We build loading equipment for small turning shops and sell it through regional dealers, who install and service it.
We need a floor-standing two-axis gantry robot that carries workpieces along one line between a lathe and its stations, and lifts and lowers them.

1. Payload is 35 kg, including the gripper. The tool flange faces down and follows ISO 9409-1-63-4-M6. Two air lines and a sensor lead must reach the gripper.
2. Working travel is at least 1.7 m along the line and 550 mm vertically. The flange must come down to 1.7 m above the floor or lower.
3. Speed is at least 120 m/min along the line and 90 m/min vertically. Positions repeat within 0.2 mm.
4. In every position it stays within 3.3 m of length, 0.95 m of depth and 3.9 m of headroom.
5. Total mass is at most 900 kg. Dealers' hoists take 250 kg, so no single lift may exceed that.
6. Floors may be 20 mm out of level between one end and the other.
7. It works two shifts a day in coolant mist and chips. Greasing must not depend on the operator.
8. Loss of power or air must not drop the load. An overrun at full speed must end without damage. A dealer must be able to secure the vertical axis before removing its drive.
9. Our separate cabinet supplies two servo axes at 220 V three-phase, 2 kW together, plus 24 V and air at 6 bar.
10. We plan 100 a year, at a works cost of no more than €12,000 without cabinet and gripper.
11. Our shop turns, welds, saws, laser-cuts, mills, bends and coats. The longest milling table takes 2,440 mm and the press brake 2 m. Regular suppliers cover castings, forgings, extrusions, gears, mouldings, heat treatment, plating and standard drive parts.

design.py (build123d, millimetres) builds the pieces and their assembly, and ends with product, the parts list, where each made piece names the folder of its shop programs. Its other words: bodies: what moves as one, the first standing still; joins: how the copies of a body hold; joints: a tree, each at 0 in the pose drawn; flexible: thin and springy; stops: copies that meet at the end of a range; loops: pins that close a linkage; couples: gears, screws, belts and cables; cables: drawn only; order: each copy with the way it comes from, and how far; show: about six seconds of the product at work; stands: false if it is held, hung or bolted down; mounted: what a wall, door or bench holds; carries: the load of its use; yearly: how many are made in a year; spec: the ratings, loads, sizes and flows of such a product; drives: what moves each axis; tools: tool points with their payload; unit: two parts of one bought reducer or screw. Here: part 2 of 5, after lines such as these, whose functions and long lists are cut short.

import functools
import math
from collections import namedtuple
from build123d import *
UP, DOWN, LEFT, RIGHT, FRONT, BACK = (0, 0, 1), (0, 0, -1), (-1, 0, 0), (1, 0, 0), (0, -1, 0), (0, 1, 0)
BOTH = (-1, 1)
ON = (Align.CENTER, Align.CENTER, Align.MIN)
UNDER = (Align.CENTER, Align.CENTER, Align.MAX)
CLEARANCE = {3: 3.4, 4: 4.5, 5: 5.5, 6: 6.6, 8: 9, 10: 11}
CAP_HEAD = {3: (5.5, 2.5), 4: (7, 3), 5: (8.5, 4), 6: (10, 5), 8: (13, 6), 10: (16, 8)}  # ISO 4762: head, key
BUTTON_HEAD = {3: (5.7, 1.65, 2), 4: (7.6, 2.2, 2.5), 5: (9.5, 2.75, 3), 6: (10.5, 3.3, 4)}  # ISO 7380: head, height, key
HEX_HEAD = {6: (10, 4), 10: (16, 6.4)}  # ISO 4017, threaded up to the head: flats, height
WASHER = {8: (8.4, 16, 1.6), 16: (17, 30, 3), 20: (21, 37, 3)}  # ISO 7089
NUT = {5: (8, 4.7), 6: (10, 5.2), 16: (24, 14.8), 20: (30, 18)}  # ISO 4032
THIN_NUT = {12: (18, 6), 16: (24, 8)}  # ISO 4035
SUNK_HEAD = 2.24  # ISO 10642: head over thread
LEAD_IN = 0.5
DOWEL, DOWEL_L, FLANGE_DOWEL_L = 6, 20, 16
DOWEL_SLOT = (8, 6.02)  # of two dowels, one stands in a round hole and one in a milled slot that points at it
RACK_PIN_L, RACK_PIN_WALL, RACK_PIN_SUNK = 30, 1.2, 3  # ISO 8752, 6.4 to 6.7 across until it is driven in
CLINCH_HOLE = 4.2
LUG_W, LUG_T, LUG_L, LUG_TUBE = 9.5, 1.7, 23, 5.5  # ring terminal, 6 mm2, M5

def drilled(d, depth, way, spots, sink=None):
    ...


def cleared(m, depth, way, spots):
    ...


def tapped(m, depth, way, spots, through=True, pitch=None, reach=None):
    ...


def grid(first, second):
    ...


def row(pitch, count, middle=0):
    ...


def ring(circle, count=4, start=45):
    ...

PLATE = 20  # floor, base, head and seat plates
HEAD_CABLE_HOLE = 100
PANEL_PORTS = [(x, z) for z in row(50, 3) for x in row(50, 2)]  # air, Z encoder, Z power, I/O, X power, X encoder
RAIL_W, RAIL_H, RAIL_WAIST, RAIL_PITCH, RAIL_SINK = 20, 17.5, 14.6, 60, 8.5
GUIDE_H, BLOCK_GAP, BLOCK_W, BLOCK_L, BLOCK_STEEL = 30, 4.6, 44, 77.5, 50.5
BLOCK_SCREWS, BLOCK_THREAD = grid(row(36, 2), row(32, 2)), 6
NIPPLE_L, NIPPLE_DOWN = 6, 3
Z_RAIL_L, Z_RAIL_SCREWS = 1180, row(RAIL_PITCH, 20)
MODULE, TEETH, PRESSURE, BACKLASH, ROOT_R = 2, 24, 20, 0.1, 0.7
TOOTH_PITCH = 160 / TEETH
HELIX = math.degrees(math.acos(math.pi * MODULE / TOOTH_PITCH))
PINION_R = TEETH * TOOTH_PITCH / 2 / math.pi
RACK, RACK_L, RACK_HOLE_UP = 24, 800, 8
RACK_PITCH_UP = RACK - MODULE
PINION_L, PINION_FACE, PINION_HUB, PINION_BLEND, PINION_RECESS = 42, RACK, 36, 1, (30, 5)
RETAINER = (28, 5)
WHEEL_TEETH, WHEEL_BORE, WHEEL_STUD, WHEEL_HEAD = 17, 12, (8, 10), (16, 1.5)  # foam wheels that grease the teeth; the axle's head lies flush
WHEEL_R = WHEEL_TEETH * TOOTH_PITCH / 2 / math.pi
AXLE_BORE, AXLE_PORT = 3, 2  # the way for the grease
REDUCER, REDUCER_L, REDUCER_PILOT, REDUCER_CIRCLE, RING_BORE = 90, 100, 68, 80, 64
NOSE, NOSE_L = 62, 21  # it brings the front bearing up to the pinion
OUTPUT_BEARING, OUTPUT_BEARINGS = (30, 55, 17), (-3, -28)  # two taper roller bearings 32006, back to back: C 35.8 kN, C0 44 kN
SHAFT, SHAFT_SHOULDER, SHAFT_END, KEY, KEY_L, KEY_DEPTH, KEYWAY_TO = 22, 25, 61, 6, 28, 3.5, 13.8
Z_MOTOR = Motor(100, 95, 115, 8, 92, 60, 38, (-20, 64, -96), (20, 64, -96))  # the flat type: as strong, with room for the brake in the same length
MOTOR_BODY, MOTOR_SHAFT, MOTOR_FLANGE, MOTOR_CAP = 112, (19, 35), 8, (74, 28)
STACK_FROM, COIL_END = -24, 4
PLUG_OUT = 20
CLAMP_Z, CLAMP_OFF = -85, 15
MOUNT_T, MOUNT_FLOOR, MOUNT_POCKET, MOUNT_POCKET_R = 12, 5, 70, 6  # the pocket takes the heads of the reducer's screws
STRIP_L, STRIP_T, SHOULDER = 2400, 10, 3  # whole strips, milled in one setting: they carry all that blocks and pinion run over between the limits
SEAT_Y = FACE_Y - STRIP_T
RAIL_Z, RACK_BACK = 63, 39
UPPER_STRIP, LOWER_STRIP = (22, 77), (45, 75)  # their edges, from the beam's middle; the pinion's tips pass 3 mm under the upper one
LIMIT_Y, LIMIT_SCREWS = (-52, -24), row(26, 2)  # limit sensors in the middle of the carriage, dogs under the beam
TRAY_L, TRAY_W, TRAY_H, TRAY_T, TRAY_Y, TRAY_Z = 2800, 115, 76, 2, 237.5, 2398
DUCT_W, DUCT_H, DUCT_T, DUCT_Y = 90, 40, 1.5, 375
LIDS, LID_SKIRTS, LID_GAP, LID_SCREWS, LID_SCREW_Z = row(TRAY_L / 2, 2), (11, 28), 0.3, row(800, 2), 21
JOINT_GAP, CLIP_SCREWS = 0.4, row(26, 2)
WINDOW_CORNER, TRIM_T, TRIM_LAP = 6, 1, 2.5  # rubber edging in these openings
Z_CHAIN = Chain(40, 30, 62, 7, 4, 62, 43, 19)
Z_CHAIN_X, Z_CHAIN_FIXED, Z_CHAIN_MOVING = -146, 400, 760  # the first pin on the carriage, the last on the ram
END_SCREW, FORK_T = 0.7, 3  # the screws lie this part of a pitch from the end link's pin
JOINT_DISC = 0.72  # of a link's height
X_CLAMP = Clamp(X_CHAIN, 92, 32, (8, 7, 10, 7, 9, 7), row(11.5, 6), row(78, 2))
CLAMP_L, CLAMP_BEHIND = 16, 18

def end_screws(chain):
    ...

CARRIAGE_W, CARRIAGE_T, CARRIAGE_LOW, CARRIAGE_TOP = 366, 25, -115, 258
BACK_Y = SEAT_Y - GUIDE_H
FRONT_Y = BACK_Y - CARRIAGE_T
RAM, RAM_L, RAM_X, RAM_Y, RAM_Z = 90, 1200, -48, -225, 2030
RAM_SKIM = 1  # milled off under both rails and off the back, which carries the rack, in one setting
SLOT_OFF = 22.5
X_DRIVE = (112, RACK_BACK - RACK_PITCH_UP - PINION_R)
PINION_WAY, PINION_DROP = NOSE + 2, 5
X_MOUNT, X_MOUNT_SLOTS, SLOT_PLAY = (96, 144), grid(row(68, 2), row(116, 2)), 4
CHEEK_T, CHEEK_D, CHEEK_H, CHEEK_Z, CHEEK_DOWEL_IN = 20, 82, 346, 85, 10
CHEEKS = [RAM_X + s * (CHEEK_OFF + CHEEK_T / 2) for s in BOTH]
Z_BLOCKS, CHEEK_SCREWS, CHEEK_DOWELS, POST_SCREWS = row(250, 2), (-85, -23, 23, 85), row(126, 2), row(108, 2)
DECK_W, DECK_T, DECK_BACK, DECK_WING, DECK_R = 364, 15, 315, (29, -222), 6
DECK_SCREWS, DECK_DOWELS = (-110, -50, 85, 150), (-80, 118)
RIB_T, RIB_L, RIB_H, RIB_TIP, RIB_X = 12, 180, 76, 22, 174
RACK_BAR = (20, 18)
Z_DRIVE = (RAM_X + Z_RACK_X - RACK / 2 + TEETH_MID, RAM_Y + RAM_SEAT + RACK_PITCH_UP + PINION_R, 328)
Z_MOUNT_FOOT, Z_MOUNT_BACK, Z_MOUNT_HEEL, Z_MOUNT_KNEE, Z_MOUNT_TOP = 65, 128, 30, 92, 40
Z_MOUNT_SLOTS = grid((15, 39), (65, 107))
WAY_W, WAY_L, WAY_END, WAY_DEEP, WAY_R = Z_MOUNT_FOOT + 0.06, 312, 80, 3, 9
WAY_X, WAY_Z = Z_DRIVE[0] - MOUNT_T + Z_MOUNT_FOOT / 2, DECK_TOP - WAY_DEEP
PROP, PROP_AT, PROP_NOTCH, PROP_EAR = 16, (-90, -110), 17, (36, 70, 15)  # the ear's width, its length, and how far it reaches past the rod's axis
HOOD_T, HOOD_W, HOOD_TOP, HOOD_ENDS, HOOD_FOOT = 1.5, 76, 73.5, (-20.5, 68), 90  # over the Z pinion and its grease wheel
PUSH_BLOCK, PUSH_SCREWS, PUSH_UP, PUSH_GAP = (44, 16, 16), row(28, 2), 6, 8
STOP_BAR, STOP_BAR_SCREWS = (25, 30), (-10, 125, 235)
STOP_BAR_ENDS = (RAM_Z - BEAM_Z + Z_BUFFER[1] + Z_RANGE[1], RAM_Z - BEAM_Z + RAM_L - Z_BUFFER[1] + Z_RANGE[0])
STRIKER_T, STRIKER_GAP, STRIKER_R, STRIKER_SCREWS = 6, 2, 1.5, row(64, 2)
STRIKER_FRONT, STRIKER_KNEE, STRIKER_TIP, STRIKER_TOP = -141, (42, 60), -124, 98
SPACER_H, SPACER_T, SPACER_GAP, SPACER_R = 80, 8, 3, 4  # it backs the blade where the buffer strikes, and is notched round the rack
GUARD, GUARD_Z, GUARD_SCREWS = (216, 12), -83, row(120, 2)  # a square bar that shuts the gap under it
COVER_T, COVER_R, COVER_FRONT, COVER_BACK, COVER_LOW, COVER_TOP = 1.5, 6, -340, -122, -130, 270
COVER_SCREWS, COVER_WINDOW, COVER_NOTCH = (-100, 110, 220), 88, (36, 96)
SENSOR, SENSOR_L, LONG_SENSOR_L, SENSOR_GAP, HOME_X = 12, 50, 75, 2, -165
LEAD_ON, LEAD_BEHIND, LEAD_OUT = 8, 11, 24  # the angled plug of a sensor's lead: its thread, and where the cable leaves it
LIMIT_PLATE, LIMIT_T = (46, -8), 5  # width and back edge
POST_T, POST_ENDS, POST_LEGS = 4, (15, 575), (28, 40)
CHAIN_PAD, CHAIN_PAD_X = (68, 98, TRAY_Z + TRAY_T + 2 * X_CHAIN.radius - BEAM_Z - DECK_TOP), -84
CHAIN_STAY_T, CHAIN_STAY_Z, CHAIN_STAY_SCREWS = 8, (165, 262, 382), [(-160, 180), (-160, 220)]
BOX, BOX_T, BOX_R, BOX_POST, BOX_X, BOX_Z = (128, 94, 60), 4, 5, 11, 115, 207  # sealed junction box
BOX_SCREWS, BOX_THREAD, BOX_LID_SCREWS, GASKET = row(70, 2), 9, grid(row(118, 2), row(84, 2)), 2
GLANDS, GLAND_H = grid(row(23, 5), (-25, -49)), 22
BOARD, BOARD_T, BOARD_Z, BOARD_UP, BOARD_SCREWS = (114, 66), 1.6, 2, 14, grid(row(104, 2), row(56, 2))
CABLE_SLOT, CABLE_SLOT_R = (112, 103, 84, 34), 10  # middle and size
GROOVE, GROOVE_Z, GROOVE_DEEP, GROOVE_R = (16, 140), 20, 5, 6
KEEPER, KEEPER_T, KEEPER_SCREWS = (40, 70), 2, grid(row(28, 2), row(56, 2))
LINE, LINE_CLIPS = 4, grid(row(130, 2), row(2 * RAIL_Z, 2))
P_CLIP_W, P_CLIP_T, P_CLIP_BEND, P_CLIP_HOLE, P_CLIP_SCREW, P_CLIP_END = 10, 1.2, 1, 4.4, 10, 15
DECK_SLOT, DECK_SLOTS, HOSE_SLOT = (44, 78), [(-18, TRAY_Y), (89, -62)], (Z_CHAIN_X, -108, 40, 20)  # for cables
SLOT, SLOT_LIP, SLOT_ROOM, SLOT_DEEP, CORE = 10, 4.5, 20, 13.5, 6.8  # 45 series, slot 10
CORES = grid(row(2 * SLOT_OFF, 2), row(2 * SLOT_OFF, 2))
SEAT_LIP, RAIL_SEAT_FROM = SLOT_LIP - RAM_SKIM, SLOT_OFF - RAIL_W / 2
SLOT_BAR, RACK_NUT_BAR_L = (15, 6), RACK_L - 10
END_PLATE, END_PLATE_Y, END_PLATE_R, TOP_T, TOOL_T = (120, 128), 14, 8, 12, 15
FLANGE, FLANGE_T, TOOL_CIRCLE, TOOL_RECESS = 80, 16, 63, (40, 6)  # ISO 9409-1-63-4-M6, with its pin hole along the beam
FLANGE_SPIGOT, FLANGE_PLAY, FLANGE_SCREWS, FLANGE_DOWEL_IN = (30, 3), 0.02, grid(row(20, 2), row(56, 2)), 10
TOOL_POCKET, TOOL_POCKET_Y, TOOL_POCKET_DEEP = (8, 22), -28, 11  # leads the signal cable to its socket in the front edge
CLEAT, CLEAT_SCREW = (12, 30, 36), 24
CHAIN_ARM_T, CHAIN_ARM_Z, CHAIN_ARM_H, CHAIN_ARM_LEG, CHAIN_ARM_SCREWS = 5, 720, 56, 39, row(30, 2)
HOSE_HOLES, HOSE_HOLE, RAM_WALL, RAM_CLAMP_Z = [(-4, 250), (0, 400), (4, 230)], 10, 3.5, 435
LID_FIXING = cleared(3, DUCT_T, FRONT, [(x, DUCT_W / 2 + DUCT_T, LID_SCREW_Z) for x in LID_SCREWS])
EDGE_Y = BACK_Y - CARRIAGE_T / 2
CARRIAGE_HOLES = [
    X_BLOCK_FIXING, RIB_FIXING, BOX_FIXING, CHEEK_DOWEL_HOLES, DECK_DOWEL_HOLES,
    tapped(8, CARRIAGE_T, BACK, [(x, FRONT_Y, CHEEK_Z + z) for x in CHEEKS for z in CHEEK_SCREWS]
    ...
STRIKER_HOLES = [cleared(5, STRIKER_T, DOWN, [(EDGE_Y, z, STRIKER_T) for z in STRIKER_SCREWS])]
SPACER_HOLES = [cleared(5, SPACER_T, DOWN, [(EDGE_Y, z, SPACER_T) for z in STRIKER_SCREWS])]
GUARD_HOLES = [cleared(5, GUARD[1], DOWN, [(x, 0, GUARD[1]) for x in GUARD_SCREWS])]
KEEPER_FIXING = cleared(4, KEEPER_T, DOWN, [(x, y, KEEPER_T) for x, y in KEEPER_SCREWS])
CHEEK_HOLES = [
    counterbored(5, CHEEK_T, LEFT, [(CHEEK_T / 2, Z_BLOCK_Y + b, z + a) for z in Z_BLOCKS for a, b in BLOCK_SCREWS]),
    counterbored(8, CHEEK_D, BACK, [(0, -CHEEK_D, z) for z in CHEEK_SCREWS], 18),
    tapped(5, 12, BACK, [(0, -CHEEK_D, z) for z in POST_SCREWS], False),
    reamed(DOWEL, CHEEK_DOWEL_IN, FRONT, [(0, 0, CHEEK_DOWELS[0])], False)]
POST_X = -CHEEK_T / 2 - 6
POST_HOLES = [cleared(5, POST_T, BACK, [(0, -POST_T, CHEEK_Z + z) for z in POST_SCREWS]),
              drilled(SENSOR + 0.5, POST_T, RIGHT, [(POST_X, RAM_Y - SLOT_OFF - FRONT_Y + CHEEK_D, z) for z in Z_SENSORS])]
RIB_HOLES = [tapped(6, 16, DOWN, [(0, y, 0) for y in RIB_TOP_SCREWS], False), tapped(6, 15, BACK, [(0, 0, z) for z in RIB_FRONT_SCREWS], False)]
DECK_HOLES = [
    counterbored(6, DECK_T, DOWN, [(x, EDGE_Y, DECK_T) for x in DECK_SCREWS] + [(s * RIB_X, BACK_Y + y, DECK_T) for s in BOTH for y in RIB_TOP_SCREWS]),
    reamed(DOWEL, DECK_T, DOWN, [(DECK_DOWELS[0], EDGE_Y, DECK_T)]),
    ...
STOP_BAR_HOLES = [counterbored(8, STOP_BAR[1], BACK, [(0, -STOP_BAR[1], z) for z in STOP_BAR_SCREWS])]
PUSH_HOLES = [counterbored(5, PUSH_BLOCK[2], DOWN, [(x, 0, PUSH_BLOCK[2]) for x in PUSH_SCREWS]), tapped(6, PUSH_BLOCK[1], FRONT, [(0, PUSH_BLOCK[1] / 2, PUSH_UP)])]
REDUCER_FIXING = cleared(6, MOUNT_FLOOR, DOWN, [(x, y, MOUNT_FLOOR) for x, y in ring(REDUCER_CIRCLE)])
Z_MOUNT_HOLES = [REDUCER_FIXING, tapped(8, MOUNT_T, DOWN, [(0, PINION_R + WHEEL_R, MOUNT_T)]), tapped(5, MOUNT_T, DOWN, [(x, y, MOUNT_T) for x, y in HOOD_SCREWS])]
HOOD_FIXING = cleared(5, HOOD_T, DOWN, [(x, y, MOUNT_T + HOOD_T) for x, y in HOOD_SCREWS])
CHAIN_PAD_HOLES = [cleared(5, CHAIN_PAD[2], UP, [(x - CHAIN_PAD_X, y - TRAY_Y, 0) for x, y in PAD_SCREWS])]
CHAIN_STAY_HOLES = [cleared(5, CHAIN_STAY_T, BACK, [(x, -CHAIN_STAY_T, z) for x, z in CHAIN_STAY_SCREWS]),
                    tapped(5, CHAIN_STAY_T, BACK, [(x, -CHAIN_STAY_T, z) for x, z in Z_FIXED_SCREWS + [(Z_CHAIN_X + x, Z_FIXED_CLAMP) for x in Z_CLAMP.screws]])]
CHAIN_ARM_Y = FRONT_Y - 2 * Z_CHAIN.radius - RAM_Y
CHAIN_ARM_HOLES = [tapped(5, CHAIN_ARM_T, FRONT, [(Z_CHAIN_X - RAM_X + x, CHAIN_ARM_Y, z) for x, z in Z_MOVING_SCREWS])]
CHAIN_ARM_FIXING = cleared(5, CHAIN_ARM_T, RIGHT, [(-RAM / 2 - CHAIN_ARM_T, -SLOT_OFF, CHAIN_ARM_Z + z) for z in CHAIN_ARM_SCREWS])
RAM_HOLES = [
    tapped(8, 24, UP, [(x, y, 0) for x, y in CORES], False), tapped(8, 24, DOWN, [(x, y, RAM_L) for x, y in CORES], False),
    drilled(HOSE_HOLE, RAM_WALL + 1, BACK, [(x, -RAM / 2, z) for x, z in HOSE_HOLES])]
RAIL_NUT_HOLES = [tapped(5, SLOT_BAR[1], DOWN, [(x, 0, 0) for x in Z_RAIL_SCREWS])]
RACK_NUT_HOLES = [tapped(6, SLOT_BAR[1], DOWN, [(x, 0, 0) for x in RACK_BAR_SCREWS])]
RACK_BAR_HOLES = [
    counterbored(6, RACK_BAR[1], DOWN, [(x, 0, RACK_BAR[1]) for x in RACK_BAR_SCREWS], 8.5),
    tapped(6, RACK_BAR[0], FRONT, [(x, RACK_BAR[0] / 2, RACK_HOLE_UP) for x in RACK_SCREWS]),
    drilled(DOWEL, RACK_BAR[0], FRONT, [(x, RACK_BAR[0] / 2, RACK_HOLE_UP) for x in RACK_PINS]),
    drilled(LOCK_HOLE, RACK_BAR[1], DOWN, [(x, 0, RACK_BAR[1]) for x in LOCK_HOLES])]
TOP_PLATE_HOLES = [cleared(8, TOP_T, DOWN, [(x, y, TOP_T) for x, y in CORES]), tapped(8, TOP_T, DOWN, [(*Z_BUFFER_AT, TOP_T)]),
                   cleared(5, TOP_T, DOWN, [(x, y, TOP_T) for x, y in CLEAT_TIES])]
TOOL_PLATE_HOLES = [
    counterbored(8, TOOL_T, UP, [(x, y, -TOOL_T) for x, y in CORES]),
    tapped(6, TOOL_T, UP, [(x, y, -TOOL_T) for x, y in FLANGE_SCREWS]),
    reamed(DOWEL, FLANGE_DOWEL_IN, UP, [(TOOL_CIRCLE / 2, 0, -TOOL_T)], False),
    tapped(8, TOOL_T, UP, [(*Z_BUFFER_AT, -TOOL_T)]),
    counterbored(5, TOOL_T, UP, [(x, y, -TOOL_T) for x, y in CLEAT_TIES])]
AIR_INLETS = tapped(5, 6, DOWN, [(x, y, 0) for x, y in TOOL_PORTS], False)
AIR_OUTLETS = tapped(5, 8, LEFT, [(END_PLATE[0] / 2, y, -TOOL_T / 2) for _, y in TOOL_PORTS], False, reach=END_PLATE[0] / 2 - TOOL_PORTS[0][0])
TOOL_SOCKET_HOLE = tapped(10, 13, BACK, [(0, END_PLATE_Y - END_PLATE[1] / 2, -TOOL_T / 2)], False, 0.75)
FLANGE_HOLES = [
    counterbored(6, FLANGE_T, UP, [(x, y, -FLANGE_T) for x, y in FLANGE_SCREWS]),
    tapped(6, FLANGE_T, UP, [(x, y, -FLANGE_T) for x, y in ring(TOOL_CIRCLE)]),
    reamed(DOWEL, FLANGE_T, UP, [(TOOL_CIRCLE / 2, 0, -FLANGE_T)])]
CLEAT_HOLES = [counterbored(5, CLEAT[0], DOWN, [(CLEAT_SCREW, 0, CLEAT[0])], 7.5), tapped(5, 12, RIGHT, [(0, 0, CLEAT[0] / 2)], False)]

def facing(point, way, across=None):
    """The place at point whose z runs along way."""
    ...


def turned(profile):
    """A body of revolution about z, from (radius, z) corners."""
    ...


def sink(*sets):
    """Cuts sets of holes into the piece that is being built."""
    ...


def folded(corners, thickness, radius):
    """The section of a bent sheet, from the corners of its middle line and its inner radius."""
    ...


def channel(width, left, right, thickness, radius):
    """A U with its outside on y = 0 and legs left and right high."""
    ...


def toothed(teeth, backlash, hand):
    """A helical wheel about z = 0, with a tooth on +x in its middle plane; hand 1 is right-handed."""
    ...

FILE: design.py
def make_duct_lid():
    t, top = DUCT_T, DUCT_H + 2 * DUCT_T
    front, back = -DUCT_W / 2 - LID_GAP - t / 2, DUCT_W / 2 + t / 2
    with BuildPart() as lid:
        corners = [(front, top - LID_SKIRTS[0]), (front, top - t / 2), (back, top - t / 2), (back, top - LID_SKIRTS[1])]
        extrude(Plane.YZ * folded(corners, t, t), amount=(TRAY_L / 2 - JOINT_GAP) / 2, both=True)
        sink(LID_FIXING)
    return lid.part


# ================================================================ Carriage
def make_carriage_plate():
    with BuildPart() as plate:
        with BuildSketch(Plane.XZ.offset(-BACK_Y)) as outline:
            with Locations((0, CARRIAGE_LOW)):
                Rectangle(CARRIAGE_W, CARRIAGE_TOP - CARRIAGE_LOW, align=(Align.CENTER, Align.MIN))
            with Locations((X_DRIVE[0], X_DRIVE[1] - PINION_DROP / 2)):  # the pinion goes in low, then rises into mesh
                SlotCenterToCenter(PINION_DROP, PINION_WAY, rotation=90, mode=Mode.SUBTRACT)
            with Locations(CABLE_SLOT[:2]):
                RectangleRounded(*CABLE_SLOT[2:], CABLE_SLOT_R, mode=Mode.SUBTRACT)
        extrude(amount=CARRIAGE_T)
        with BuildSketch(Plane.XZ.offset(-BACK_Y)):
            with Locations((0, GROOVE_Z)):
                RectangleRounded(*GROOVE, GROOVE_R)
        extrude(amount=GROOVE_DEEP, mode=Mode.SUBTRACT)
        sink(*CARRIAGE_HOLES)
    return plate.part


def make_line_keeper():
    with BuildPart() as keeper:
        with BuildSketch():
            RectangleRounded(*KEEPER, 4)
        extrude(amount=KEEPER_T)
        sink(KEEPER_FIXING)
    return keeper.part


def make_striker():
    """Its x and y are the carriage's y and z."""
    gap, low, back = STRIKER_GAP, STRIKER_GAP - LOWER_STRIP[0], SEAT_Y - SHOULDER - STRIKER_GAP
    rack_z = RACK_BACK - RACK / 2
    with BuildPart() as blade:
        with BuildSketch() as outline:
            Polygon((STRIKER_FRONT, low), (SEAT_Y, low), (SEAT_Y, rack_z), (back, rack_z), (back, STRIKER_TOP), (STRIKER_TIP, STRIKER_TOP),
                    (STRIKER_TIP, STRIKER_KNEE[1]), (STRIKER_FRONT, STRIKER_KNEE[0]), align=None)
            for z, out, wide in ((rack_z, RACK, RACK), (RAIL_Z, RAIL_H, RAIL_W)):
                with Locations((SEAT_Y, z)):
                    Rectangle(2 * (out + gap), wide + 2 * gap, mode=Mode.SUBTRACT)
            fillet(outline.vertices(), STRIKER_R)
        extrude(amount=STRIKER_T)
        sink(*STRIKER_HOLES)
    return blade.part


def make_striker_spacer():
    """Its x and y are the carriage's y and z."""
    with BuildPart() as spacer:
        with BuildSketch() as outline:
            with Locations((STRIKER_FRONT, 0)):
                Rectangle(SEAT_Y - STRIKER_FRONT, SPACER_H, align=(Align.MIN, Align.CENTER))
            with Locations((SEAT_Y, RACK_BACK - RACK / 2)):
                Rectangle(2 * (RACK + SPACER_GAP), RACK + 2 * SPACER_GAP, mode=Mode.SUBTRACT)
            fillet(outline.vertices(), SPACER_R)
        extrude(amount=SPACER_T)
        sink(*SPACER_HOLES)
    return spacer.part


def make_finger_guard():
    with BuildPart() as bar:
        Box(GUARD[0], GUARD[1], GUARD[1], align=ON)
        sink(*GUARD_HOLES)
    return bar.part


def make_cheek():
    with BuildPart() as cheek:
        Box(CHEEK_T, CHEEK_D, CHEEK_H, align=(Align.CENTER, Align.MAX, Align.CENTER))
        with BuildSketch(Plane.XZ):
            with Locations((0, CHEEK_DOWELS[1])):
                SlotOverall(*DOWEL_SLOT, rotation=90)
        extrude(amount=CHEEK_DOWEL_IN, mode=Mode.SUBTRACT)
        sink(*CHEEK_HOLES)
    return cheek.part


def make_stop_bar():
    with BuildPart() as bar:
        with Locations((0, 0, STOP_BAR_ENDS[0])):
            Box(*STOP_BAR, STOP_BAR_ENDS[1] - STOP_BAR_ENDS[0], align=(Align.CENTER, Align.MAX, Align.MIN))
        sink(*STOP_BAR_HOLES)
    return bar.part


def make_rib():
    with BuildPart() as rib:
        with BuildSketch(Plane.YZ):
            Polygon((0, 0), (0, -RIB_H), (RIB_TIP, -RIB_H), (RIB_L, -RIB_TIP), (RIB_L, 0), align=None)
        extrude(amount=RIB_T / 2, both=True)
        sink(*RIB_HOLES)
    return rib.part


def deck_blank():
    x, (wing_x, wing_y) = DECK_W / 2, DECK_WING
    with BuildPart() as deck:
        with BuildSketch() as outline:
            Polygon((-x, FRONT_Y), (wing_x, FRONT_Y), (wing_x, wing_y), (x, wing_y), (x, DECK_BACK), (-x, DECK_BACK), align=None)
            fillet(outline.vertices(), DECK_R)
            with Locations(*DECK_SLOTS):
                RectangleRounded(*DECK_SLOT, WINDOW_CORNER, mode=Mode.SUBTRACT)
            with Locations(HOSE_SLOT[:2]):
                RectangleRounded(*HOSE_SLOT[2:], WINDOW_CORNER, mode=Mode.SUBTRACT)
        extrude(amount=DECK_T)
    return deck.part


def make_deck():
    with BuildPart() as deck:
        add(deck_blank())
        with BuildSketch():
            with Locations((DECK_DOWELS[1], EDGE_Y)):
                SlotOverall(*DOWEL_SLOT)
        extrude(amount=DECK_T, mode=Mode.SUBTRACT)
        with BuildSketch(Plane.XY.offset(DECK_T)):
            with Locations((WAY_X, WAY_END)):
                RectangleRounded(WAY_W, WAY_L, WAY_R, align=(Align.CENTER, Align.MAX))
        extrude(amount=-WAY_DEEP, mode=Mode.SUBTRACT)
        sink(*DECK_HOLES)
    return deck.part


def make_chain_pad():
    with BuildPart() as pad:
        with BuildSketch():
            RectangleRounded(*CHAIN_PAD[:2], 4)
        extrude(amount=CHAIN_PAD[2])
        sink(*CHAIN_PAD_HOLES)
    return pad.part


def make_chain_stay():
    left, right, (low, step, top) = Z_CHAIN_X - Z_CHAIN.width / 2, Z_CHAIN_X + Z_CHAIN.width / 2, CHAIN_STAY_Z
    beside = CHEEKS[0] - CHEEK_T / 2 - 3
    with BuildPart() as stay:
        with BuildSketch(Plane.XZ) as outline:
            Polygon((left, low), (beside, low), (beside, step), (right, step), (right, top), (left, top), align=None)
            fillet(outline.vertices(), 3)
        extrude(amount=CHAIN_STAY_T)
        sink(*CHAIN_STAY_HOLES)
    return stay.part


def make_limit_plate():
    with BuildPart() as plate:
        with BuildSketch():
            with Locations((0, FRONT_Y)):
                RectangleRounded(LIMIT_PLATE[0], LIMIT_PLATE[1] - FRONT_Y, 4, align=(Align.CENTER, Align.MIN))
        extrude(amount=-LIMIT_T)
        sink(cleared(5, LIMIT_T, DOWN, [(x, EDGE_Y, 0) for x in LIMIT_SCREWS]), drilled(SENSOR + 0.5, LIMIT_T, DOWN, [(0, y, 0) for y in LIMIT_Y]))
    return plate.part


def make_sensor_post():
    """An angle on the right cheek's front; origin at the middle of that face, level with the beam's axis."""
    t, x = POST_T, POST_X
    with BuildPart() as post:
        extrude(Plane.XY.offset(POST_ENDS[0]) * folded([(x + POST_LEGS[0], -t / 2), (x + t / 2, -t / 2), (x + t / 2, -POST_LEGS[1])], t, t), amount=POST_ENDS[1] - POST_ENDS[0], dir=UP)
        sink(*POST_HOLES)
    return post.part


def make_cover():
    with BuildPart() as cover:
        deep = COVER_BACK - COVER_FRONT
        extrude(Pos(0, COVER_FRONT, COVER_LOW) * channel(CARRIAGE_W + 2 * COVER_T, deep, deep, COVER_T, COVER_R), amount=COVER_TOP - COVER_LOW, dir=UP)
        with BuildSketch(Plane.XZ.offset(-COVER_FRONT)):  # the X motor and its plugs come through
            with Locations(X_DRIVE):
                RectangleRounded(COVER_WINDOW, COVER_WINDOW, 8)
                RectangleRounded(*COVER_NOTCH, 16, align=(Align.CENTER, Align.MIN))
        extrude(amount=-COVER_T, mode=Mode.SUBTRACT)
        with BuildSketch(Plane.YZ):  # so do the strikers' spacers
            with Locations((STRIKER_FRONT - STRIKER_GAP, 0)):
                RectangleRounded(2 * CARRIAGE_T, SPACER_H + 2 * STRIKER_GAP, 4, align=(Align.MIN, Align.CENTER))
        extrude(amount=CARRIAGE_W, both=True, mode=Mode.SUBTRACT)
        sink(*[cleared(5, COVER_T, (s, 0, 0), [(s * CARRIAGE_W / 2, EDGE_Y, z) for z in COVER_SCREWS]) for s in BOTH])
    return cover.part


def make_junction_board():
    with BuildPart() as board:
        with BuildSketch():
            Rectangle(*BOARD)
            with Locations(*BOARD_SCREWS):
                Circle(1.6, mode=Mode.SUBTRACT)
        extrude(amount=BOARD_T)
    return board.part


# ================================================================ Drives
def pilot_bore():
    """The H7 seat of the reducer's pilot, with its lead-in, and the pocket behind it."""
    r = REDUCER_PILOT / 2
    with BuildPart() as room:
        add(turned([(0, 0), (r + LEAD_IN, 0), (r, LEAD_IN), (r, MOUNT_FLOOR), (0, MOUNT_FLOOR)]))
        with BuildSketch(Plane.XY.offset(MOUNT_FLOOR)):
            RectangleRounded(MOUNT_POCKET, MOUNT_POCKET, MOUNT_POCKET_R)
        extrude(amount=MOUNT_T - MOUNT_FLOOR)
    return room.part


def make_x_mount():
    with BuildPart() as mount:
        with BuildSketch():
            RectangleRounded(*X_MOUNT, 6)
            with Locations(*X_MOUNT_SLOTS):
                SlotCenterToCenter(SLOT_PLAY, CLEARANCE[8], rotation=90, mode=Mode.SUBTRACT)
        extrude(amount=MOUNT_T)
        add(pilot_bore(), mode=Mode.SUBTRACT)
        sink(REDUCER_FIXING)
    return mount.part


def make_z_mount():
    """A length of angle, milled square: z is the drive's axis, x points up, y away from the rack."""
    low, r = WAY_Z - Z_DRIVE[2], REDUCER / 2
    with BuildPart() as mount:
        with BuildSketch():
            Polygon((low, -r), (Z_MOUNT_TOP, -r), (Z_MOUNT_TOP, Z_MOUNT_KNEE), (low + Z_MOUNT_HEEL, Z_MOUNT_BACK), (low, Z_MOUNT_BACK), align=None)
        extrude(amount=MOUNT_T)
        with Locations((low, -r, MOUNT_T)):
            Box(MOUNT_T, r + Z_MOUNT_BACK, Z_MOUNT_FOOT, align=(Align.MIN, Align.MIN, Align.MAX))
        with BuildSketch(Plane.YZ.offset(low)):
            with Locations(*[(y, -x) for x, y in Z_MOUNT_SLOTS]):
                SlotCenterToCenter(SLOT_PLAY, CLEARANCE[8])
        extrude(amount=MOUNT_T, mode=Mode.SUBTRACT)
        add(pilot_bore(), mode=Mode.SUBTRACT)
        sink(*Z_MOUNT_HOLES)
    return mount.part


def make_pinion_hood():
    """It lies as the Z mount does, and is open toward the rack."""
    t, (front, back), deep = HOOD_T, HOOD_ENDS, HOOD_TOP - MOUNT_T - 1
    corners = [(front, HOOD_TOP - t / 2), (back - t / 2, HOOD_TOP - t / 2), (back - t / 2, MOUNT_T + t / 2), (HOOD_FOOT, MOUNT_T + t / 2)]
    with BuildPart() as hood:
        extrude(Plane.YZ * folded(corners, t, t), amount=HOOD_W / 2 - 2 * t - 1, both=True)
        extrude(Plane((0, front, HOOD_TOP), RIGHT, BACK) * channel(HOOD_W, deep, deep, t, t), amount=back - front - 2 * t - 1, dir=BACK)
        sink(HOOD_FIXING, drilled(8, t, DOWN, [(0, PINION_R + WHEEL_R, HOOD_TOP)]))
    return hood.part


def make_push_block():
    with BuildPart() as block:
        Box(*PUSH_BLOCK, align=ON)
        sink(*PUSH_HOLES)
    return block.part


def make_pinion():
    """Right-handed; z = 0 lies on the shaft's shoulder."""
    r, hub, (recess, deep), neck = SHAFT / 2, PINION_HUB / 2, PINION_RECESS, PINION_L - PINION_FACE
    with BuildPart() as pinion:
        add(Pos(0, 0, neck + PINION_FACE / 2) * toothed(TEETH, BACKLASH, 1))
        add(turned([(0, 0), (hub - LEAD_IN, 0), (hub, LEAD_IN), (hub, neck), (0, neck)]))
        fillet([e for e in pinion.edges().filter_by(GeomType.CIRCLE).filter_by_position(Axis.Z, neck - 0.01, neck + 0.01) if abs(e.radius - hub) < 0.01], PINION_BLEND)
        add(turned([(0, 0), (r + LEAD_IN, 0), (r, LEAD_IN), (r, PINION_L - deep), (recess / 2, PINION_L - deep),
                    (recess / 2, PINION_L - LEAD_IN), (recess / 2 + LEAD_IN, PINION_L), (0, PINION_L)]), mode=Mode.SUBTRACT)
        Box(KEYWAY_TO, KEY, PINION_L - deep, align=(Align.MIN, Align.CENTER, Align.MIN), mode=Mode.SUBTRACT)
    return pinion.part


def make_retainer():
    r, t, hole, head = RETAINER[0] / 2, RETAINER[1], CLEARANCE[8] / 2, SUNK_HEAD * 8 / 2
    return turned([(hole, 0), (r, 0), (r, t - LEAD_IN), (r - LEAD_IN, t), (head, t), (hole, t - head + hole)])


# ================================================================ Ram
def ram_section():
    half, lip, room = RAM / 2, SLOT / 2, SLOT_ROOM / 2
    groove = [(half, lip), (half - SLOT_LIP, lip), (half - SLOT_LIP, room), (half - 8, room), (half - SLOT_DEEP, 5.5)]
    hollow = [(0, 15.5), (27.5, 15.5), (33, 10), (half - RAM_WALL, 10)]
    with BuildSketch() as section:
        RectangleRounded(RAM, RAM, 3)
        for turn in (0, 90, 180, 270):
            for off in row(2 * SLOT_OFF, 2):
                Polygon(*[(x, off - y) for x, y in groove[::-1]], *[(x, off + y) for x, y in groove], align=None, rotation=turn, mode=Mode.SUBTRACT)
            Polygon(*[(x, -y) for x, y in hollow], *hollow[::-1], align=None, rotation=turn, mode=Mode.SUBTRACT)
        with Locations(*CORES):
            Circle(CORE / 2, mode=Mode.SUBTRACT)
        with GridLocations(77, 77, 2, 2):
            RectangleRounded(7, 7, 1, mode=Mode.SUBTRACT)
    return section.sketch


def make_ram():
    """Each rail lies against the step that its seat leaves."""
    with BuildPart() as ram:
        extrude(ram_section(), amount=RAM_L)
        with BuildSketch():
            with Locations((0, RAM / 2)):
                Rectangle(RAM, 2 * RAM_SKIM)
            with Locations(*grid(row(RAM, 2), [RAIL_SEAT_FROM])):
                Rectangle(2 * RAM_SKIM, RAM / 2, align=(Align.CENTER, Align.MIN))
        extrude(amount=RAM_L, mode=Mode.SUBTRACT)
        sink(*RAM_HOLES)
    return ram.part


def slot_bar(length, holes):
    with BuildPart() as bar:
        Box(length, *SLOT_BAR, align=UNDER)
        sink(*holes)
    return bar.part


def make_rail_nut_bar():
    return slot_bar(Z_RAIL_L, RAIL_NUT_HOLES)


def make_rack_nut_bar():
    return slot_bar(RACK_NUT_BAR_L, RACK_NUT_HOLES)


def make_rack_bar():
    with BuildPart() as bar:
        Box(RACK_L, *RACK_BAR, align=ON)
        sink(*RACK_BAR_HOLES)
    return bar.part


def end_plate():
    with BuildSketch() as outline:
        with Locations((0, END_PLATE_Y)):
            RectangleRounded(*END_PLATE, END_PLATE_R)
    return outline.sketch


def make_top_plate():
    with BuildPart() as plate:
        extrude(end_plate(), amount=TOP_T)
        with BuildSketch():  # the ear, with a notch that lets the prop in from behind
            with Locations((PROP_AT[0] - RAM_X, PROP_AT[1] - RAM_Y + PROP_EAR[2])):
                RectangleRounded(*PROP_EAR[:2], END_PLATE_R, align=(Align.CENTER, Align.MAX))
                SlotCenterToCenter(2 * PROP_EAR[2], PROP_NOTCH, rotation=90, mode=Mode.SUBTRACT)
        extrude(amount=TOP_T)
        sink(*TOP_PLATE_HOLES)
    return plate.part


def recess(d, deep):
    """An H7 seat with its lead-in, going up from z = 0."""
    return turned([(0, 0), (d / 2 + LEAD_IN, 0), (d / 2, LEAD_IN), (d / 2, deep), (0, deep)])

def make_tool_plate():
    with BuildPart() as plate:
        extrude(end_plate(), amount=-TOOL_T)
        add(Pos(0, 0, -TOOL_T) * recess(FLANGE_SPIGOT[0], FLANGE_SPIGOT[1] + LEAD_IN), mode=Mode.SUBTRACT)
        with BuildSketch():
            with Locations((0, TOOL_POCKET_Y)):
                SlotOverall(*TOOL_POCKET[::-1], rotation=90)
        extrude(amount=-TOOL_POCKET_DEEP, mode=Mode.SUBTRACT)
        sink(*TOOL_PLATE_HOLES, AIR_INLETS, AIR_OUTLETS, TOOL_SOCKET_HOLE)
    return plate.part


def make_tool_flange():
    """Its seat lies on z = 0, the tool's face below. Rim and spigot are h8."""
    r, spigot, high, c = (FLANGE - FLANGE_PLAY) / 2, (FLANGE_SPIGOT[0] - FLANGE_PLAY) / 2, FLANGE_SPIGOT[1], LEAD_IN
    with BuildPart() as flange:
        add(turned([(0, high), (spigot - c, high), (spigot, high - c), (spigot, 0), (r - c, 0), (r, -c), (r, c - FLANGE_T), (r - c, -FLANGE_T), (0, -FLANGE_T)]))
        add(Pos(0, 0, -FLANGE_T) * recess(*TOOL_RECESS), mode=Mode.SUBTRACT)
        sink(*FLANGE_HOLES)
    return flange.part


def make_cleat():
    """It ties an end plate, on x = 0, to the ram's side, on z = 0. A pair of them holds the plate square to the profile, and shares its load with the cores' screws."""
    with BuildPart() as cleat:
        Box(CLEAT[2], CLEAT[1], CLEAT[0], align=(Align.MIN, Align.CENTER, Align.MIN))
        sink(*CLEAT_HOLES)
    return cleat.part


def make_chain_arm():
    t = CHAIN_ARM_T
    x, y = -RAM / 2 - t / 2, CHAIN_ARM_Y - t / 2
    with BuildPart() as arm:
        corners = [(Z_CHAIN_X - RAM_X - Z_CHAIN.width / 2, y), (x, y), (x, y - t / 2 + CHAIN_ARM_LEG)]
        extrude(Plane.XY.offset(CHAIN_ARM_Z) * folded(corners, t, t), amount=CHAIN_ARM_H / 2, both=True)
        sink(CHAIN_ARM_FIXING, *CHAIN_ARM_HOLES)
    return arm.part


# ================================================================ Bought: fasteners
def shank(m, length, top=0):
    tip = min(0.6, 0.12 * m)
    return [(0, -length), (m / 2 - tip, -length), (m / 2, tip - length), (m / 2, top)]


def keyed_head(profile, key, top, deep):
    with BuildPart() as screw:
        add(turned(profile))
        with BuildSketch(Plane.XY.offset(top)):
            RegularPolygon(key / 2, 6, major_radius=False)
        extrude(amount=-deep, mode=Mode.SUBTRACT)
    return screw.part


@functools.cache
def cap_screw(m, length):
    head, key = CAP_HEAD[m]
    return keyed_head(shank(m, length) + [(head / 2, 0), (head / 2, 0.9 * m), (0.45 * head, m), (0, m)], key, m, 0.55 * m)


@functools.cache
def button_screw(m, length):
    head, high, key = BUTTON_HEAD[m]
    return keyed_head(shank(m, length) + [(head / 2, 0), (head / 2, 0.15 * high), (0.45 * head, 0.4 * high), (0.22 * head, high), (0, high)], key, high, 0.6 * high)


@functools.cache
def sunk_screw(m, length):
    return keyed_head(shank(m, length, -0.62 * m) + [(SUNK_HEAD * m / 2, 0), (0, 0)], 0.6 * m, 0, 0.44 * m)


@functools.cache
def hexagon(flats, high, bore=0):
    with BuildPart() as nut:
        with BuildSketch():
            RegularPolygon(flats / 2, 6, major_radius=False)
        extrude(amount=high)
        edge, corner = 0.06 * flats, 0.6 * flats
        add(turned([(bore / 2, 0), (flats / 2, 0), (corner, edge), (corner, high - edge), (flats / 2, high), (bore / 2, high)]), mode=Mode.INTERSECT)
    return nut.part


def nut(m):
    return hexagon(*NUT[m], m)


def thin_nut(m):
    return hexagon(*THIN_NUT[m], m)


def make_tray_nut():
    with BuildPart() as locking:
        add(nut(5))
        add(turned([(2.5, 4.7), (3.75, 4.7), (3.75, 5.5), (3.2, 6.2), (2.5, 6.2)]))
    return locking.part


def make_clinch_nut():
    return turned([(1.5, -0.9), (CLINCH_HOLE / 2, -0.9), (CLINCH_HOLE / 2, 0), (3.15, 0), (3.15, 1.5), (1.5, 1.5)])


def make_rack_pin():
    """As driven in; its slot faces +x, along the rack."""
    r, bore = DOWEL / 2, DOWEL / 2 - RACK_PIN_WALL
    with BuildPart() as pin:
        add(turned([(bore, 0), (r - 0.6, 0), (r, -1.3), (r, 1.3 - RACK_PIN_L), (r - 0.6, -RACK_PIN_L), (bore, -RACK_PIN_L)]))
        Box(DOWEL, 0.7, RACK_PIN_L, align=(Align.MIN, Align.CENTER, Align.MAX), mode=Mode.SUBTRACT)
    return pin.part


def make_earth_lug():
    """Its palm lies on z = 0; the wire leaves along +x."""
    end = LUG_L - LUG_W / 2
    with BuildPart() as lug:
        with BuildSketch():
            Circle(LUG_W / 2)
            Rectangle(end - 7, LUG_TUBE, align=(Align.MIN, Align.CENTER))
            Circle(2.65, mode=Mode.SUBTRACT)
        extrude(amount=LUG_T)
        add(facing((end - 8, 0, LUG_TUBE / 2), RIGHT) * sleeve(3.8, LUG_TUBE - 0.1, 0, 8))
    return lug.part


def hex_bolt(m, length):
    with BuildPart() as bolt:
        add(hexagon(*HEX_HEAD[m]))
        add(turned(shank(m, length) + [(0, 0)]))
    return bolt.part


def sleeve(bore, outside, low, high):
    return turned([(bore / 2, low), (outside / 2, low), (outside / 2, high), (bore / 2, high)])


def washer(m):
    return sleeve(*WASHER[m][:2], 0, WASHER[m][2])


def stud(m, length):
    return turned(shank(m, length) + [(0, 0)])


def dowel(length):
    r = DOWEL / 2
    return turned([(0, 0), (r - 0.6, 0), (r, 0.6), (r, length - 0.6), (r - 0.6, length), (0, length)])


def make_slot_nut():
    with BuildPart() as block:
        with BuildSketch(Plane.YZ):
            Polygon((-7.5, 0), (-7.5, -5), (-5, -7.5), (5, -7.5), (7.5, -5), (7.5, 0), (4.85, 0), (4.85, 1.8), (-4.85, 1.8), (-4.85, 0), align=None)
        extrude(amount=11, both=True)
        Cylinder(2.5, 30, mode=Mode.SUBTRACT)
    return block.part


def make_line_clip():
    """A P-clip, drawn closed: it lies on z = 0, the line runs along y above x = 0, and the screw is at +x."""
    t = P_CLIP_T
    r, bend = (LINE + t) / 2, P_CLIP_BEND + t / 2
    axis, upper = r + t / 2, 1.5 * t + 0.2
    fall = math.asin((axis - upper - bend) / (r + bend))
    foot, fall = (r + bend) * math.cos(fall), math.degrees(fall)
    with BuildPart() as clip:
        with BuildLine(Plane.XZ) as band:
            Line((P_CLIP_END, t / 2), (0, t / 2))
            CenterArc((0, axis), r, -90, -270 - fall)
            CenterArc((foot, upper + bend), bend, 180 - fall, 90 + fall)
            Line((foot, upper), (P_CLIP_END, upper))
        with BuildSketch(Plane((P_CLIP_END, 0, t / 2), BACK, LEFT)):
            Rectangle(P_CLIP_W, t)
        sweep(path=band.line)
        with Locations((P_CLIP_SCREW, 0)):
            Cylinder(P_CLIP_HOLE / 2, 10, mode=Mode.SUBTRACT)
        fillet(clip.edges().filter_by(Axis.Z).group_by(Axis.X)[-1], 0.4 * P_CLIP_W)
    return clip.part


def make_key():
    with BuildPart() as key:
        with BuildSketch():
            SlotOverall(KEY_L, KEY)
        extrude(amount=KEY)
        chamfer(key.faces().sort_by(Axis.Z)[0].edges() + key.faces().sort_by(Axis.Z)[-1].edges(), 0.3)
    return key.part


# ================================================================ Bought: racks, guides, buffers, chains
def rack(length, holes):
    """Left-handed; in the middle of its width a gap lies at x = 0 and at each end, and the ends are cut along the teeth."""
    slope = math.tan(math.radians(PRESSURE)) / math.cos(math.radians(HELIX))
    lean = RACK * math.tan(math.radians(HELIX))
    half, root = (TOOTH_PITCH - BACKLASH) / 4, RACK_PITCH_UP - 1.25 * MODULE
    foot, tip = half + 1.25 * MODULE * slope, half - MODULE * slope
    teeth = [(at + x, z) for at in row(TOOTH_PITCH, round(length / TOOTH_PITCH)) for x, z in ((-foot, root), (-tip, RACK), (tip, RACK), (foot, root))]
    with BuildPart() as bar:
        with BuildSketch(Plane.XZ.shift_origin((lean / 2, 0, 0))):
            Polygon((-length / 2, root), (-length / 2, 0), (length / 2, 0), (length / 2, root), *teeth[::-1], align=None)
        extrude(amount=math.hypot(RACK, lean), dir=Vector(-lean, RACK, 0).normalized())
        sink(*holes)
    return bar.part


def rail_section(play):
    w, n, h = RAIL_W / 2 + play, RAIL_WAIST / 2 + play, RAIL_H
    side = [(w, -play), (w, 0.45 * h), (n, 0.58 * h), (n, 0.68 * h), (w, 0.8 * h), (w, 0.95 * h + play), (w - 0.05 * h, h + play)]
    with BuildSketch(Plane.YZ) as section:
        Polygon(*side, *[(-y, z) for y, z in side[::-1]], align=None)
    return section.sketch


def rail_holes(screws):
    return drilled(6, RAIL_H, DOWN, [(x, 0, RAIL_H) for x in screws], (9.5, RAIL_SINK))


def rail(length, screws):
    with BuildPart() as bar:
        extrude(rail_section(0), amount=length / 2, both=True)
        sink(rail_holes(screws))
    return bar.part


@functools.cache
def make_guide_block():
    with BuildPart() as block:
        with Locations((0, 0, BLOCK_GAP)):
            Box(BLOCK_STEEL, BLOCK_W, GUIDE_H - BLOCK_GAP, align=ON)
            Box(BLOCK_L, BLOCK_W - 1.4, GUIDE_H - BLOCK_GAP - 0.4, align=ON)  # end caps with their wipers
        with Locations(facing((BLOCK_L / 2, 0, GUIDE_H - NIPPLE_DOWN), RIGHT)):
            Cylinder(2.5, NIPPLE_L, align=ON)
        extrude(rail_section(0.05), amount=BLOCK_L, both=True, mode=Mode.SUBTRACT)
        with Locations(*[(x, y, GUIDE_H) for x, y in BLOCK_SCREWS]):
            Cylinder(2.5, BLOCK_THREAD + 1, align=UNDER, mode=Mode.SUBTRACT)
    return block.part


def buffer(size, thread):
    r, high = size[0] / 2, size[1]
    return turned(shank(*thread) + [(r, 0), (r, 0.85 * high), (0.8 * r, high), (0, high)])


def chain_floor(chain, floor, middle):
    """The plate of an end link, on the loop's outside (-1) or inside (1), with its two screw holes."""
    with BuildPart() as plate:
        with Locations((middle * chain.pitch, 0, floor * (chain.height - chain.bar) / 2)):
            Box(2 * (1 - END_SCREW) * chain.pitch - 0.1, chain.width + 1 * (middle > 0.5), chain.bar)
        sink(cleared(5, chain.height, UP, [(middle * chain.pitch, y, -chain.height / 2) for y in end_screws(chain)]))
    return plate.part


def chain_cheeks(chain, pin, eye):
    """A link's two side plates, cut away round the joints. They butt on their neighbours when straight and at the tightest bend."""
    p, h = chain.pitch, chain.height / 2
    wedge = h * math.tan(math.radians(chain.bend / 2))
    with BuildPart() as cheeks:
        with BuildSketch(*[Plane.XZ.offset(s * (chain.width - chain.side) / 2) for s in BOTH]):
            Polygon((0.05, -h), (p - 0.05, -h), (p - 0.05, 0), (p - 0.05 - wedge * eye, h), (0.05 + wedge * pin, h), (0.05, 0), align=None)
            with Locations(*[(0, 0)] * pin, *[(p, 0)] * eye):
                Circle(JOINT_DISC * h + 0.2, mode=Mode.SUBTRACT)
        extrude(amount=chain.side / 2, both=True)
    return cheeks.part


def chain_link(chain, floor=0):
    """Pins at x = 0, eyes one pitch on; the loop's inside is +z. The first link has a floor in place of its pins and bars."""
    p, h, half, pin = chain.pitch, chain.height / 2, chain.width / 2, not floor
    disc, layer = JOINT_DISC * h, chain.side / 2 - 0.1
    with BuildPart() as link:
        add(chain_cheeks(chain, pin, True))
        for s in BOTH:
            outer, inner = (Plane.XZ.offset(s * y) for y in (half - layer / 2, half - chain.side + layer / 2))
            for plane, x, toward in [(outer, p, -1)] + [(inner, 0, 1)] * pin:
                with BuildSketch(plane):
                    with Locations((x, 0)):
                        Circle(disc)
                        with Locations((toward * 0.75 * disc, 0)):
                            Rectangle(disc, 1.2 * disc)
                        if plane is outer:
                            Circle(0.3 * h + 0.1, mode=Mode.SUBTRACT)
                extrude(amount=layer / 2, both=True)
            if pin:
                with Locations((0, s * (half - chain.side / 2), 0)):
                    Cylinder(0.3 * h, chain.side, rotation=(90, 0, 0))
        if floor:
            add(chain_floor(chain, floor, 1 - END_SCREW))
        else:
            with Locations(*[(p / 2, 0, s * (h - chain.bar / 2)) for s in BOTH]):
                Box(0.45 * p, chain.width - chain.side, chain.bar)
    return link.part


def chain_fork(chain, floor, locking=False):
    """The moving end link: its ears lie outside the last link, with their pins in its eyes.
    A locking one has a heel on each side, on which the last link butts when it is straight, so that a standing loop can't topple outward."""
    p, h, inside = chain.pitch, chain.height / 2, chain.width / 2 + 0.2
    with BuildPart() as fork:
        add(chain_floor(chain, floor, END_SCREW))
        if locking:
            add(split(chain_cheeks(chain, True, False), Plane.XY, Keep.BOTTOM, Mode.PRIVATE))
        for s in BOTH:
            with BuildSketch(Plane.XZ.offset(s * (inside + FORK_T / 2))):
                Circle(h)
                Rectangle(p - 0.05, 2 * h, align=(Align.MIN, Align.CENTER))
            extrude(amount=FORK_T / 2, both=True)
            with Locations((0, s * (inside - chain.side / 4), 0)):
                Cylinder(0.3 * h, chain.side / 2 + 1, rotation=(90, 0, 0))
    return fork.part


# ================================================================ Bought: reducers, motors, grease wheels
def make_reducer_front():
    r, pilot_r, nose, seat = REDUCER / 2, REDUCER_PILOT / 2 - 0.01, NOSE / 2, OUTPUT_BEARING[1] / 2
    front, back = OUTPUT_BEARINGS
    with BuildPart() as housing:
        add(turned([(seat, NOSE_L), (seat, front), (24, front), (24, back + OUTPUT_BEARING[2]), (seat, back + OUTPUT_BEARING[2]), (seat, back), (40, back), (r, -22), (r, 0),
                    (pilot_r, 0), (pilot_r, 4.5), (pilot_r - 0.5, 5), (nose, 5), (nose, NOSE_L - 0.5), (nose - 0.5, NOSE_L)]))
        sink(tapped(6, 14, DOWN, [(x, y, 0) for x, y in ring(REDUCER_CIRCLE)], False))
    return housing.part


def make_reducer_bearing():
    return sleeve(*OUTPUT_BEARING[:2], 0, OUTPUT_BEARING[2])


def make_reducer_seal():
    """A lip seal 30 x 55 x 7; the lip is drawn a little into the shaft that it presses on."""
    section = [(16.5, 0), (27.5, 0), (27.5, 7), (25.5, 7), (25.5, 1.8), (17, 1.8), (17, 5.6), (16.2, 5.6), (14.7, 4.2), (16.2, 1.8)]
    return turned([(r, NOSE_L - deep) for r, deep in section])


def make_reducer_ring():
    return sleeve(RING_BORE, 80, -60, -28)


def reducer_adapter(motor):
    wide, r = motor.frame + 4, motor.pilot / 2
    with BuildPart() as adapter:
        with BuildSketch(Plane.XY.offset(-REDUCER_L)):
            RectangleRounded(wide, wide, 5)
        extrude(amount=26)
        add(sleeve(0, 80, -74, -60))
        add(turned([(0, -REDUCER_L), (r + 0.5, -REDUCER_L), (r, -99.5), (r, -96), (27, -96), (27, -72), (23.5, -72), (23.5, -60), (0, -60)]), mode=Mode.SUBTRACT)
        sink(tapped(motor.screw, 14, UP, [(x, y, -REDUCER_L) for x, y in ring(motor.circle)], False), drilled(11, wide / 2 - 12, FRONT, [(CLAMP_OFF, wide / 2, CLAMP_Z)]))
    return adapter.part


def planetary(ratio):
    """The sun's and the planets' pitch diameters, and the planets' places."""
    sun = RING_BORE / (ratio - 1)
    return sun, (RING_BORE - sun) / 2, ring((RING_BORE + sun) / 2, 3, 0)


KEY_AT = facing((SHAFT / 2 - KEY_DEPTH, 0, (SHAFT_SHOULDER + SHAFT_END) / 2), RIGHT, UP)


def reducer_carrier(ratio):
    r = SHAFT / 2 - 0.005
    with BuildPart() as carrier:
        add(turned([(0, -36), (29, -36), (29, -29), (17, -29), (17, -28), (14.98, -28), (14.98, SHAFT_SHOULDER), (r, SHAFT_SHOULDER), (r, SHAFT_END - 0.5), (r - 0.5, SHAFT_END), (0, SHAFT_END)]))
        with Locations(*[(x, y, -36) for x, y in planetary(ratio)[2]]):
            Cylinder(4, 20, align=UNDER)
        with BuildSketch(Plane(KEY_AT)):
            SlotOverall(KEY_L, KEY)
        extrude(amount=KEY, mode=Mode.SUBTRACT)
        sink(tapped(8, 19, DOWN, [(0, 0, SHAFT_END)], False))
    return carrier.part


def reducer_planet(ratio):
    return sleeve(8, planetary(ratio)[1] - 0.4, -55, -37)


def reducer_sun(ratio):
    """With the slit hub that grips the motor's shaft."""
    r, bore = planetary(ratio)[0] / 2, MOTOR_SHAFT[0] / 2
    with BuildPart() as sun:
        add(turned([(0, -37), (0, -64), (bore, -64), (bore, -95), (23, -95), (23, -75), (14, -75), (14, -72), (12.48, -72), (12.48, -58), (r, -58), (r, -37)]))
        with Locations((0, 0, -95)):
            Box(24, 1.5, 20, align=(Align.MIN, Align.CENTER, Align.MIN), mode=Mode.SUBTRACT)
        sink(drilled(5.5, 23, FRONT, [(CLAMP_OFF, 23, CLAMP_Z)], (9.5, 16)), tapped(5, 23, FRONT, [(CLAMP_OFF, 0, CLAMP_Z)]))
    return sun.part


def motor_case(motor):
    """Origin on the flange, shaft toward +z, plugs toward +y."""
    end, bore, flute = -MOTOR_BODY, motor.stator / 2, CAP_HEAD[motor.screw][0] + 5
    with BuildPart() as case:
        with BuildSketch():
            RectangleRounded(motor.frame, motor.frame, 4)
        extrude(amount=end)
        with Locations(*[(x, y, -MOTOR_FLANGE) for x, y in ring(motor.circle + 5)]):
            Box(flute, flute, MOTOR_BODY, align=UNDER, mode=Mode.SUBTRACT)
        add(sleeve(0, motor.pilot, 0, 3))
        add(turned([(0, 3), (10.2, 3), (10.2, -4), (23.5, -4), (23.5, -18), (bore, -18), (bore, end + 13), (17.5, end + 13), (17.5, end + 2), (10, end + 2), (10, end), (0, end)]), mode=Mode.SUBTRACT)
        sink(cleared(motor.screw, MOTOR_FLANGE, DOWN, [(x, y, 0) for x, y in ring(motor.circle)]))
    return case.part


def motor_rotor(motor):
    end, (d, out), r, back = -MOTOR_BODY, MOTOR_SHAFT, motor.rotor / 2, STACK_FROM - motor.stack
    return turned([(0, out), (d / 2 - 0.5, out), (d / 2, out - 0.5), (d / 2, 3), (9.98, 3), (9.98, -18), (12, -18), (12, STACK_FROM), (r, STACK_FROM), (r, back), (9, back),
                   (9, end + 13), (7.48, end + 13), (7.48, end), (4, end), (4, end - 14), (0, end - 14)])


def motor_stator(motor):
    return sleeve(motor.rotor + 1, motor.stator, STACK_FROM - motor.stack - COIL_END, STACK_FROM + COIL_END)


def make_motor_brake():
    """It seats on the case, and is recessed 1 mm over the rear bearing."""
    r, seat, front = Z_MOTOR.stator / 2, 13 - MOTOR_BODY, STACK_FROM - Z_MOTOR.stack - 2 * COIL_END
    return turned([(9.5, front), (r, front), (r, seat), (18, seat), (18, seat + 1), (9.5, seat + 1)])


def make_motor_encoder():
    return sleeve(8.4, 46, -16, 0)


def make_motor_cap():
    r, high = MOTOR_CAP[0] / 2, MOTOR_CAP[1]
    return turned([(r, 0), (r - 2.5, 0), (r - 2.5, 3 - high), (0, 3 - high), (0, -high), (r - 4, -high), (r, 4 - high)])


def motor_plug(motor, at, d):
    """An angled, keyed plug on its socket, standing on the motor's side; the cable leaves toward +z."""
    foot, height = motor.frame / 2, at[1]
    with BuildPart() as plug:
        with Locations((0, foot, 0)):
            Box(d, height - foot, 20, align=(Align.CENTER, Align.MIN, Align.CENTER))
        with Locations((0, height, -10)):
            Cylinder(d / 2, PLUG_OUT + 10, align=ON)
    return plug.part


def grease_wheel(hand):
    with BuildPart() as wheel:
        add(toothed(WHEEL_TEETH, 0.5, hand))
        Cylinder(WHEEL_BORE / 2 + 0.05, PINION_FACE, mode=Mode.SUBTRACT)
        with Locations((0, 0, PINION_FACE / 2)):
            Cylinder(WHEEL_HEAD[0] / 2 + 0.5, WHEEL_HEAD[1] + 0.2, align=UNDER, mode=Mode.SUBTRACT)
    return wheel.part


def grease_axle(stand_off, inlet):
    """An axle, screwed in on z = 0. A blind bore from the end toward inlet and a cross hole lead the grease into the wheel's middle."""
    r, head, top, (m, long) = WHEEL_BORE / 2, WHEEL_HEAD[0] / 2, stand_off + PINION_FACE, WHEEL_STUD
    neck = top - WHEEL_HEAD[1]
    with BuildPart() as axle:
        add(turned([(0, -long), (m / 2, -long), (m / 2, 0), (head, 0), (head, stand_off - 0.2), (r, stand_off - 0.2), (r, neck), (head, neck), (head, top), (0, top)]))
        with Locations(facing((0, 0, top - PINION_FACE / 2), inlet)):
            Cylinder(AXLE_PORT / 2, WHEEL_HEAD[0], rotation=(90, 0, 0), mode=Mode.SUBTRACT)
            with Locations((0, 0, -AXLE_PORT)):
                Cylinder(AXLE_BORE / 2, top + long, align=ON, mode=Mode.SUBTRACT)
    return axle.part


# ================================================================ Bought: sensors, junction box, sockets, valves, pump
def sensor(length):
    """The sensing face is on z = 0; the lead screws onto the other end."""
    r = SENSOR / 2
    return turned([(0, 0), (0, -length), (r - 0.5, -length), (r, 0.5 - length), (r, -0.5), (r - 0.5, 0)])


def make_sensor_plug():
    """The sensor ends on z = 0; the cable leaves along +x."""
    with BuildPart() as plug:
        add(turned([(0, 0), (SENSOR / 2, 0), (SENSOR / 2, LEAD_ON), (7.25, LEAD_ON), (7.25, -3), (6, -3), (6, -LEAD_BEHIND - 5), (4, -LEAD_BEHIND - 7), (0, -LEAD_BEHIND - 7)]))
        add(facing((0, 0, -LEAD_BEHIND), RIGHT) * turned([(0, 0), (5, 0), (5, 14), (3.5, LEAD_OUT), (0, LEAD_OUT)]))
    return plug.part


def box_room(more=0):
    """The junction box's inside, which steps in at the four posts, grown by more."""
    with BuildSketch() as room:
        Rectangle(BOX[0] - 2 * (BOX_T - more), BOX[1] - 2 * (BOX_POST - more))
        Rectangle(BOX[0] - 2 * (BOX_POST - more), BOX[1] - 2 * (BOX_T - more))
        fillet(room.vertices(), 1.5)
    return room.sketch


BOX_BOSSES = [(x, BOARD_Z + y) for x, y in BOARD_SCREWS]


def make_junction_box():
    """Its back lies on z = 0, and the glands' wall is toward -y. All screw holes are blind."""
    with BuildPart() as box:
        with BuildSketch():
            RectangleRounded(*BOX[:2], BOX_R)
        extrude(amount=BOX[2])
        extrude(Plane.XY.offset(BOX_T) * box_room(), amount=BOX[2], dir=UP, mode=Mode.SUBTRACT)
        with Locations(*BOX_BOSSES):
            Cylinder(3.5, BOARD_UP, align=ON)
        with Locations(*[(x, 0) for x in BOX_SCREWS]):
            Cylinder(6, BOX_THREAD + 2, align=ON)
            Cylinder(2.5, BOX_THREAD, align=ON, mode=Mode.SUBTRACT)
        sink(tapped(3, 8, DOWN, [(x, y, BOARD_UP) for x, y in BOX_BOSSES], False), tapped(4, 14, DOWN, [(x, y, BOX[2]) for x, y in BOX_LID_SCREWS], False),
             tapped(12, BOX_T, BACK, [(x, -BOX[1] / 2, -z) for x, z in GLANDS], pitch=1.5))
    return box.part


def gasket_outline():
    return box_room(1 + GASKET) - box_room(1)


def make_box_lid():
    with BuildPart() as lid:
        with BuildSketch():
            RectangleRounded(*BOX[:2], BOX_R)
        extrude(amount=BOX_T)
        extrude(gasket_outline(), amount=0.7 * GASKET, dir=UP, mode=Mode.SUBTRACT)
        sink(cleared(4, BOX_T, UP, [(x, y, 0) for x, y in BOX_LID_SCREWS]))
    return lid.part


def make_box_gasket():
    """Foam in the lid's groove, drawn before the box's rim squeezes it."""
    with BuildPart() as gasket:
        extrude(Plane.XY.offset(0.7 * GASKET) * gasket_outline(), amount=GASKET, dir=DOWN)
    return gasket.part


def cable_clamp(clamp):
    """Its foot is on z = 0; the cables run along x, level with the chain's middle."""
    with BuildPart() as block:
        Box(CLAMP_L, clamp.width, clamp.height, align=ON)
        sink(cleared(5, clamp.height, UP, [(0, y, 0) for y in clamp.screws]),
             *[drilled(d + 0.2, CLAMP_L, RIGHT, [(-CLAMP_L / 2, y, clamp.chain.height / 2)]) for d, y in zip(clamp.cables, clamp.places)])
    return block.part


def grommet(hole, wall, lip):
    """Its outer flange lies on z = 0."""
    r = hole / 2
    return turned([(r - lip, lip), (r + lip, lip), (r + lip, 0), (r, 0), (r, -wall), (r + lip / 2, -wall), (r, -wall - lip), (r - lip, -wall - lip)])


def make_column_bush():
    """It shuts the column's head and grips each cable, so that none hangs on its socket or on the duct's edge."""
    r, lip = HEAD_CABLE_HOLE / 2 + 0.4, 3  # drawn before the hole squeezes it
    with BuildPart() as bush:
        add(turned([(0, lip), (r + lip, lip), (r + lip, 0), (r, 0), (r, -PLATE), (r + lip / 2, -PLATE), (r, -PLATE - lip), (0, -PLATE - lip)]))
        sink(*[drilled(d, PLATE + 2 * lip, DOWN, [(x, y, lip)]) for d, (x, _), y in zip(X_CLAMP.cables, PANEL_PORTS, X_CLAMP.places)])
    return bush.part
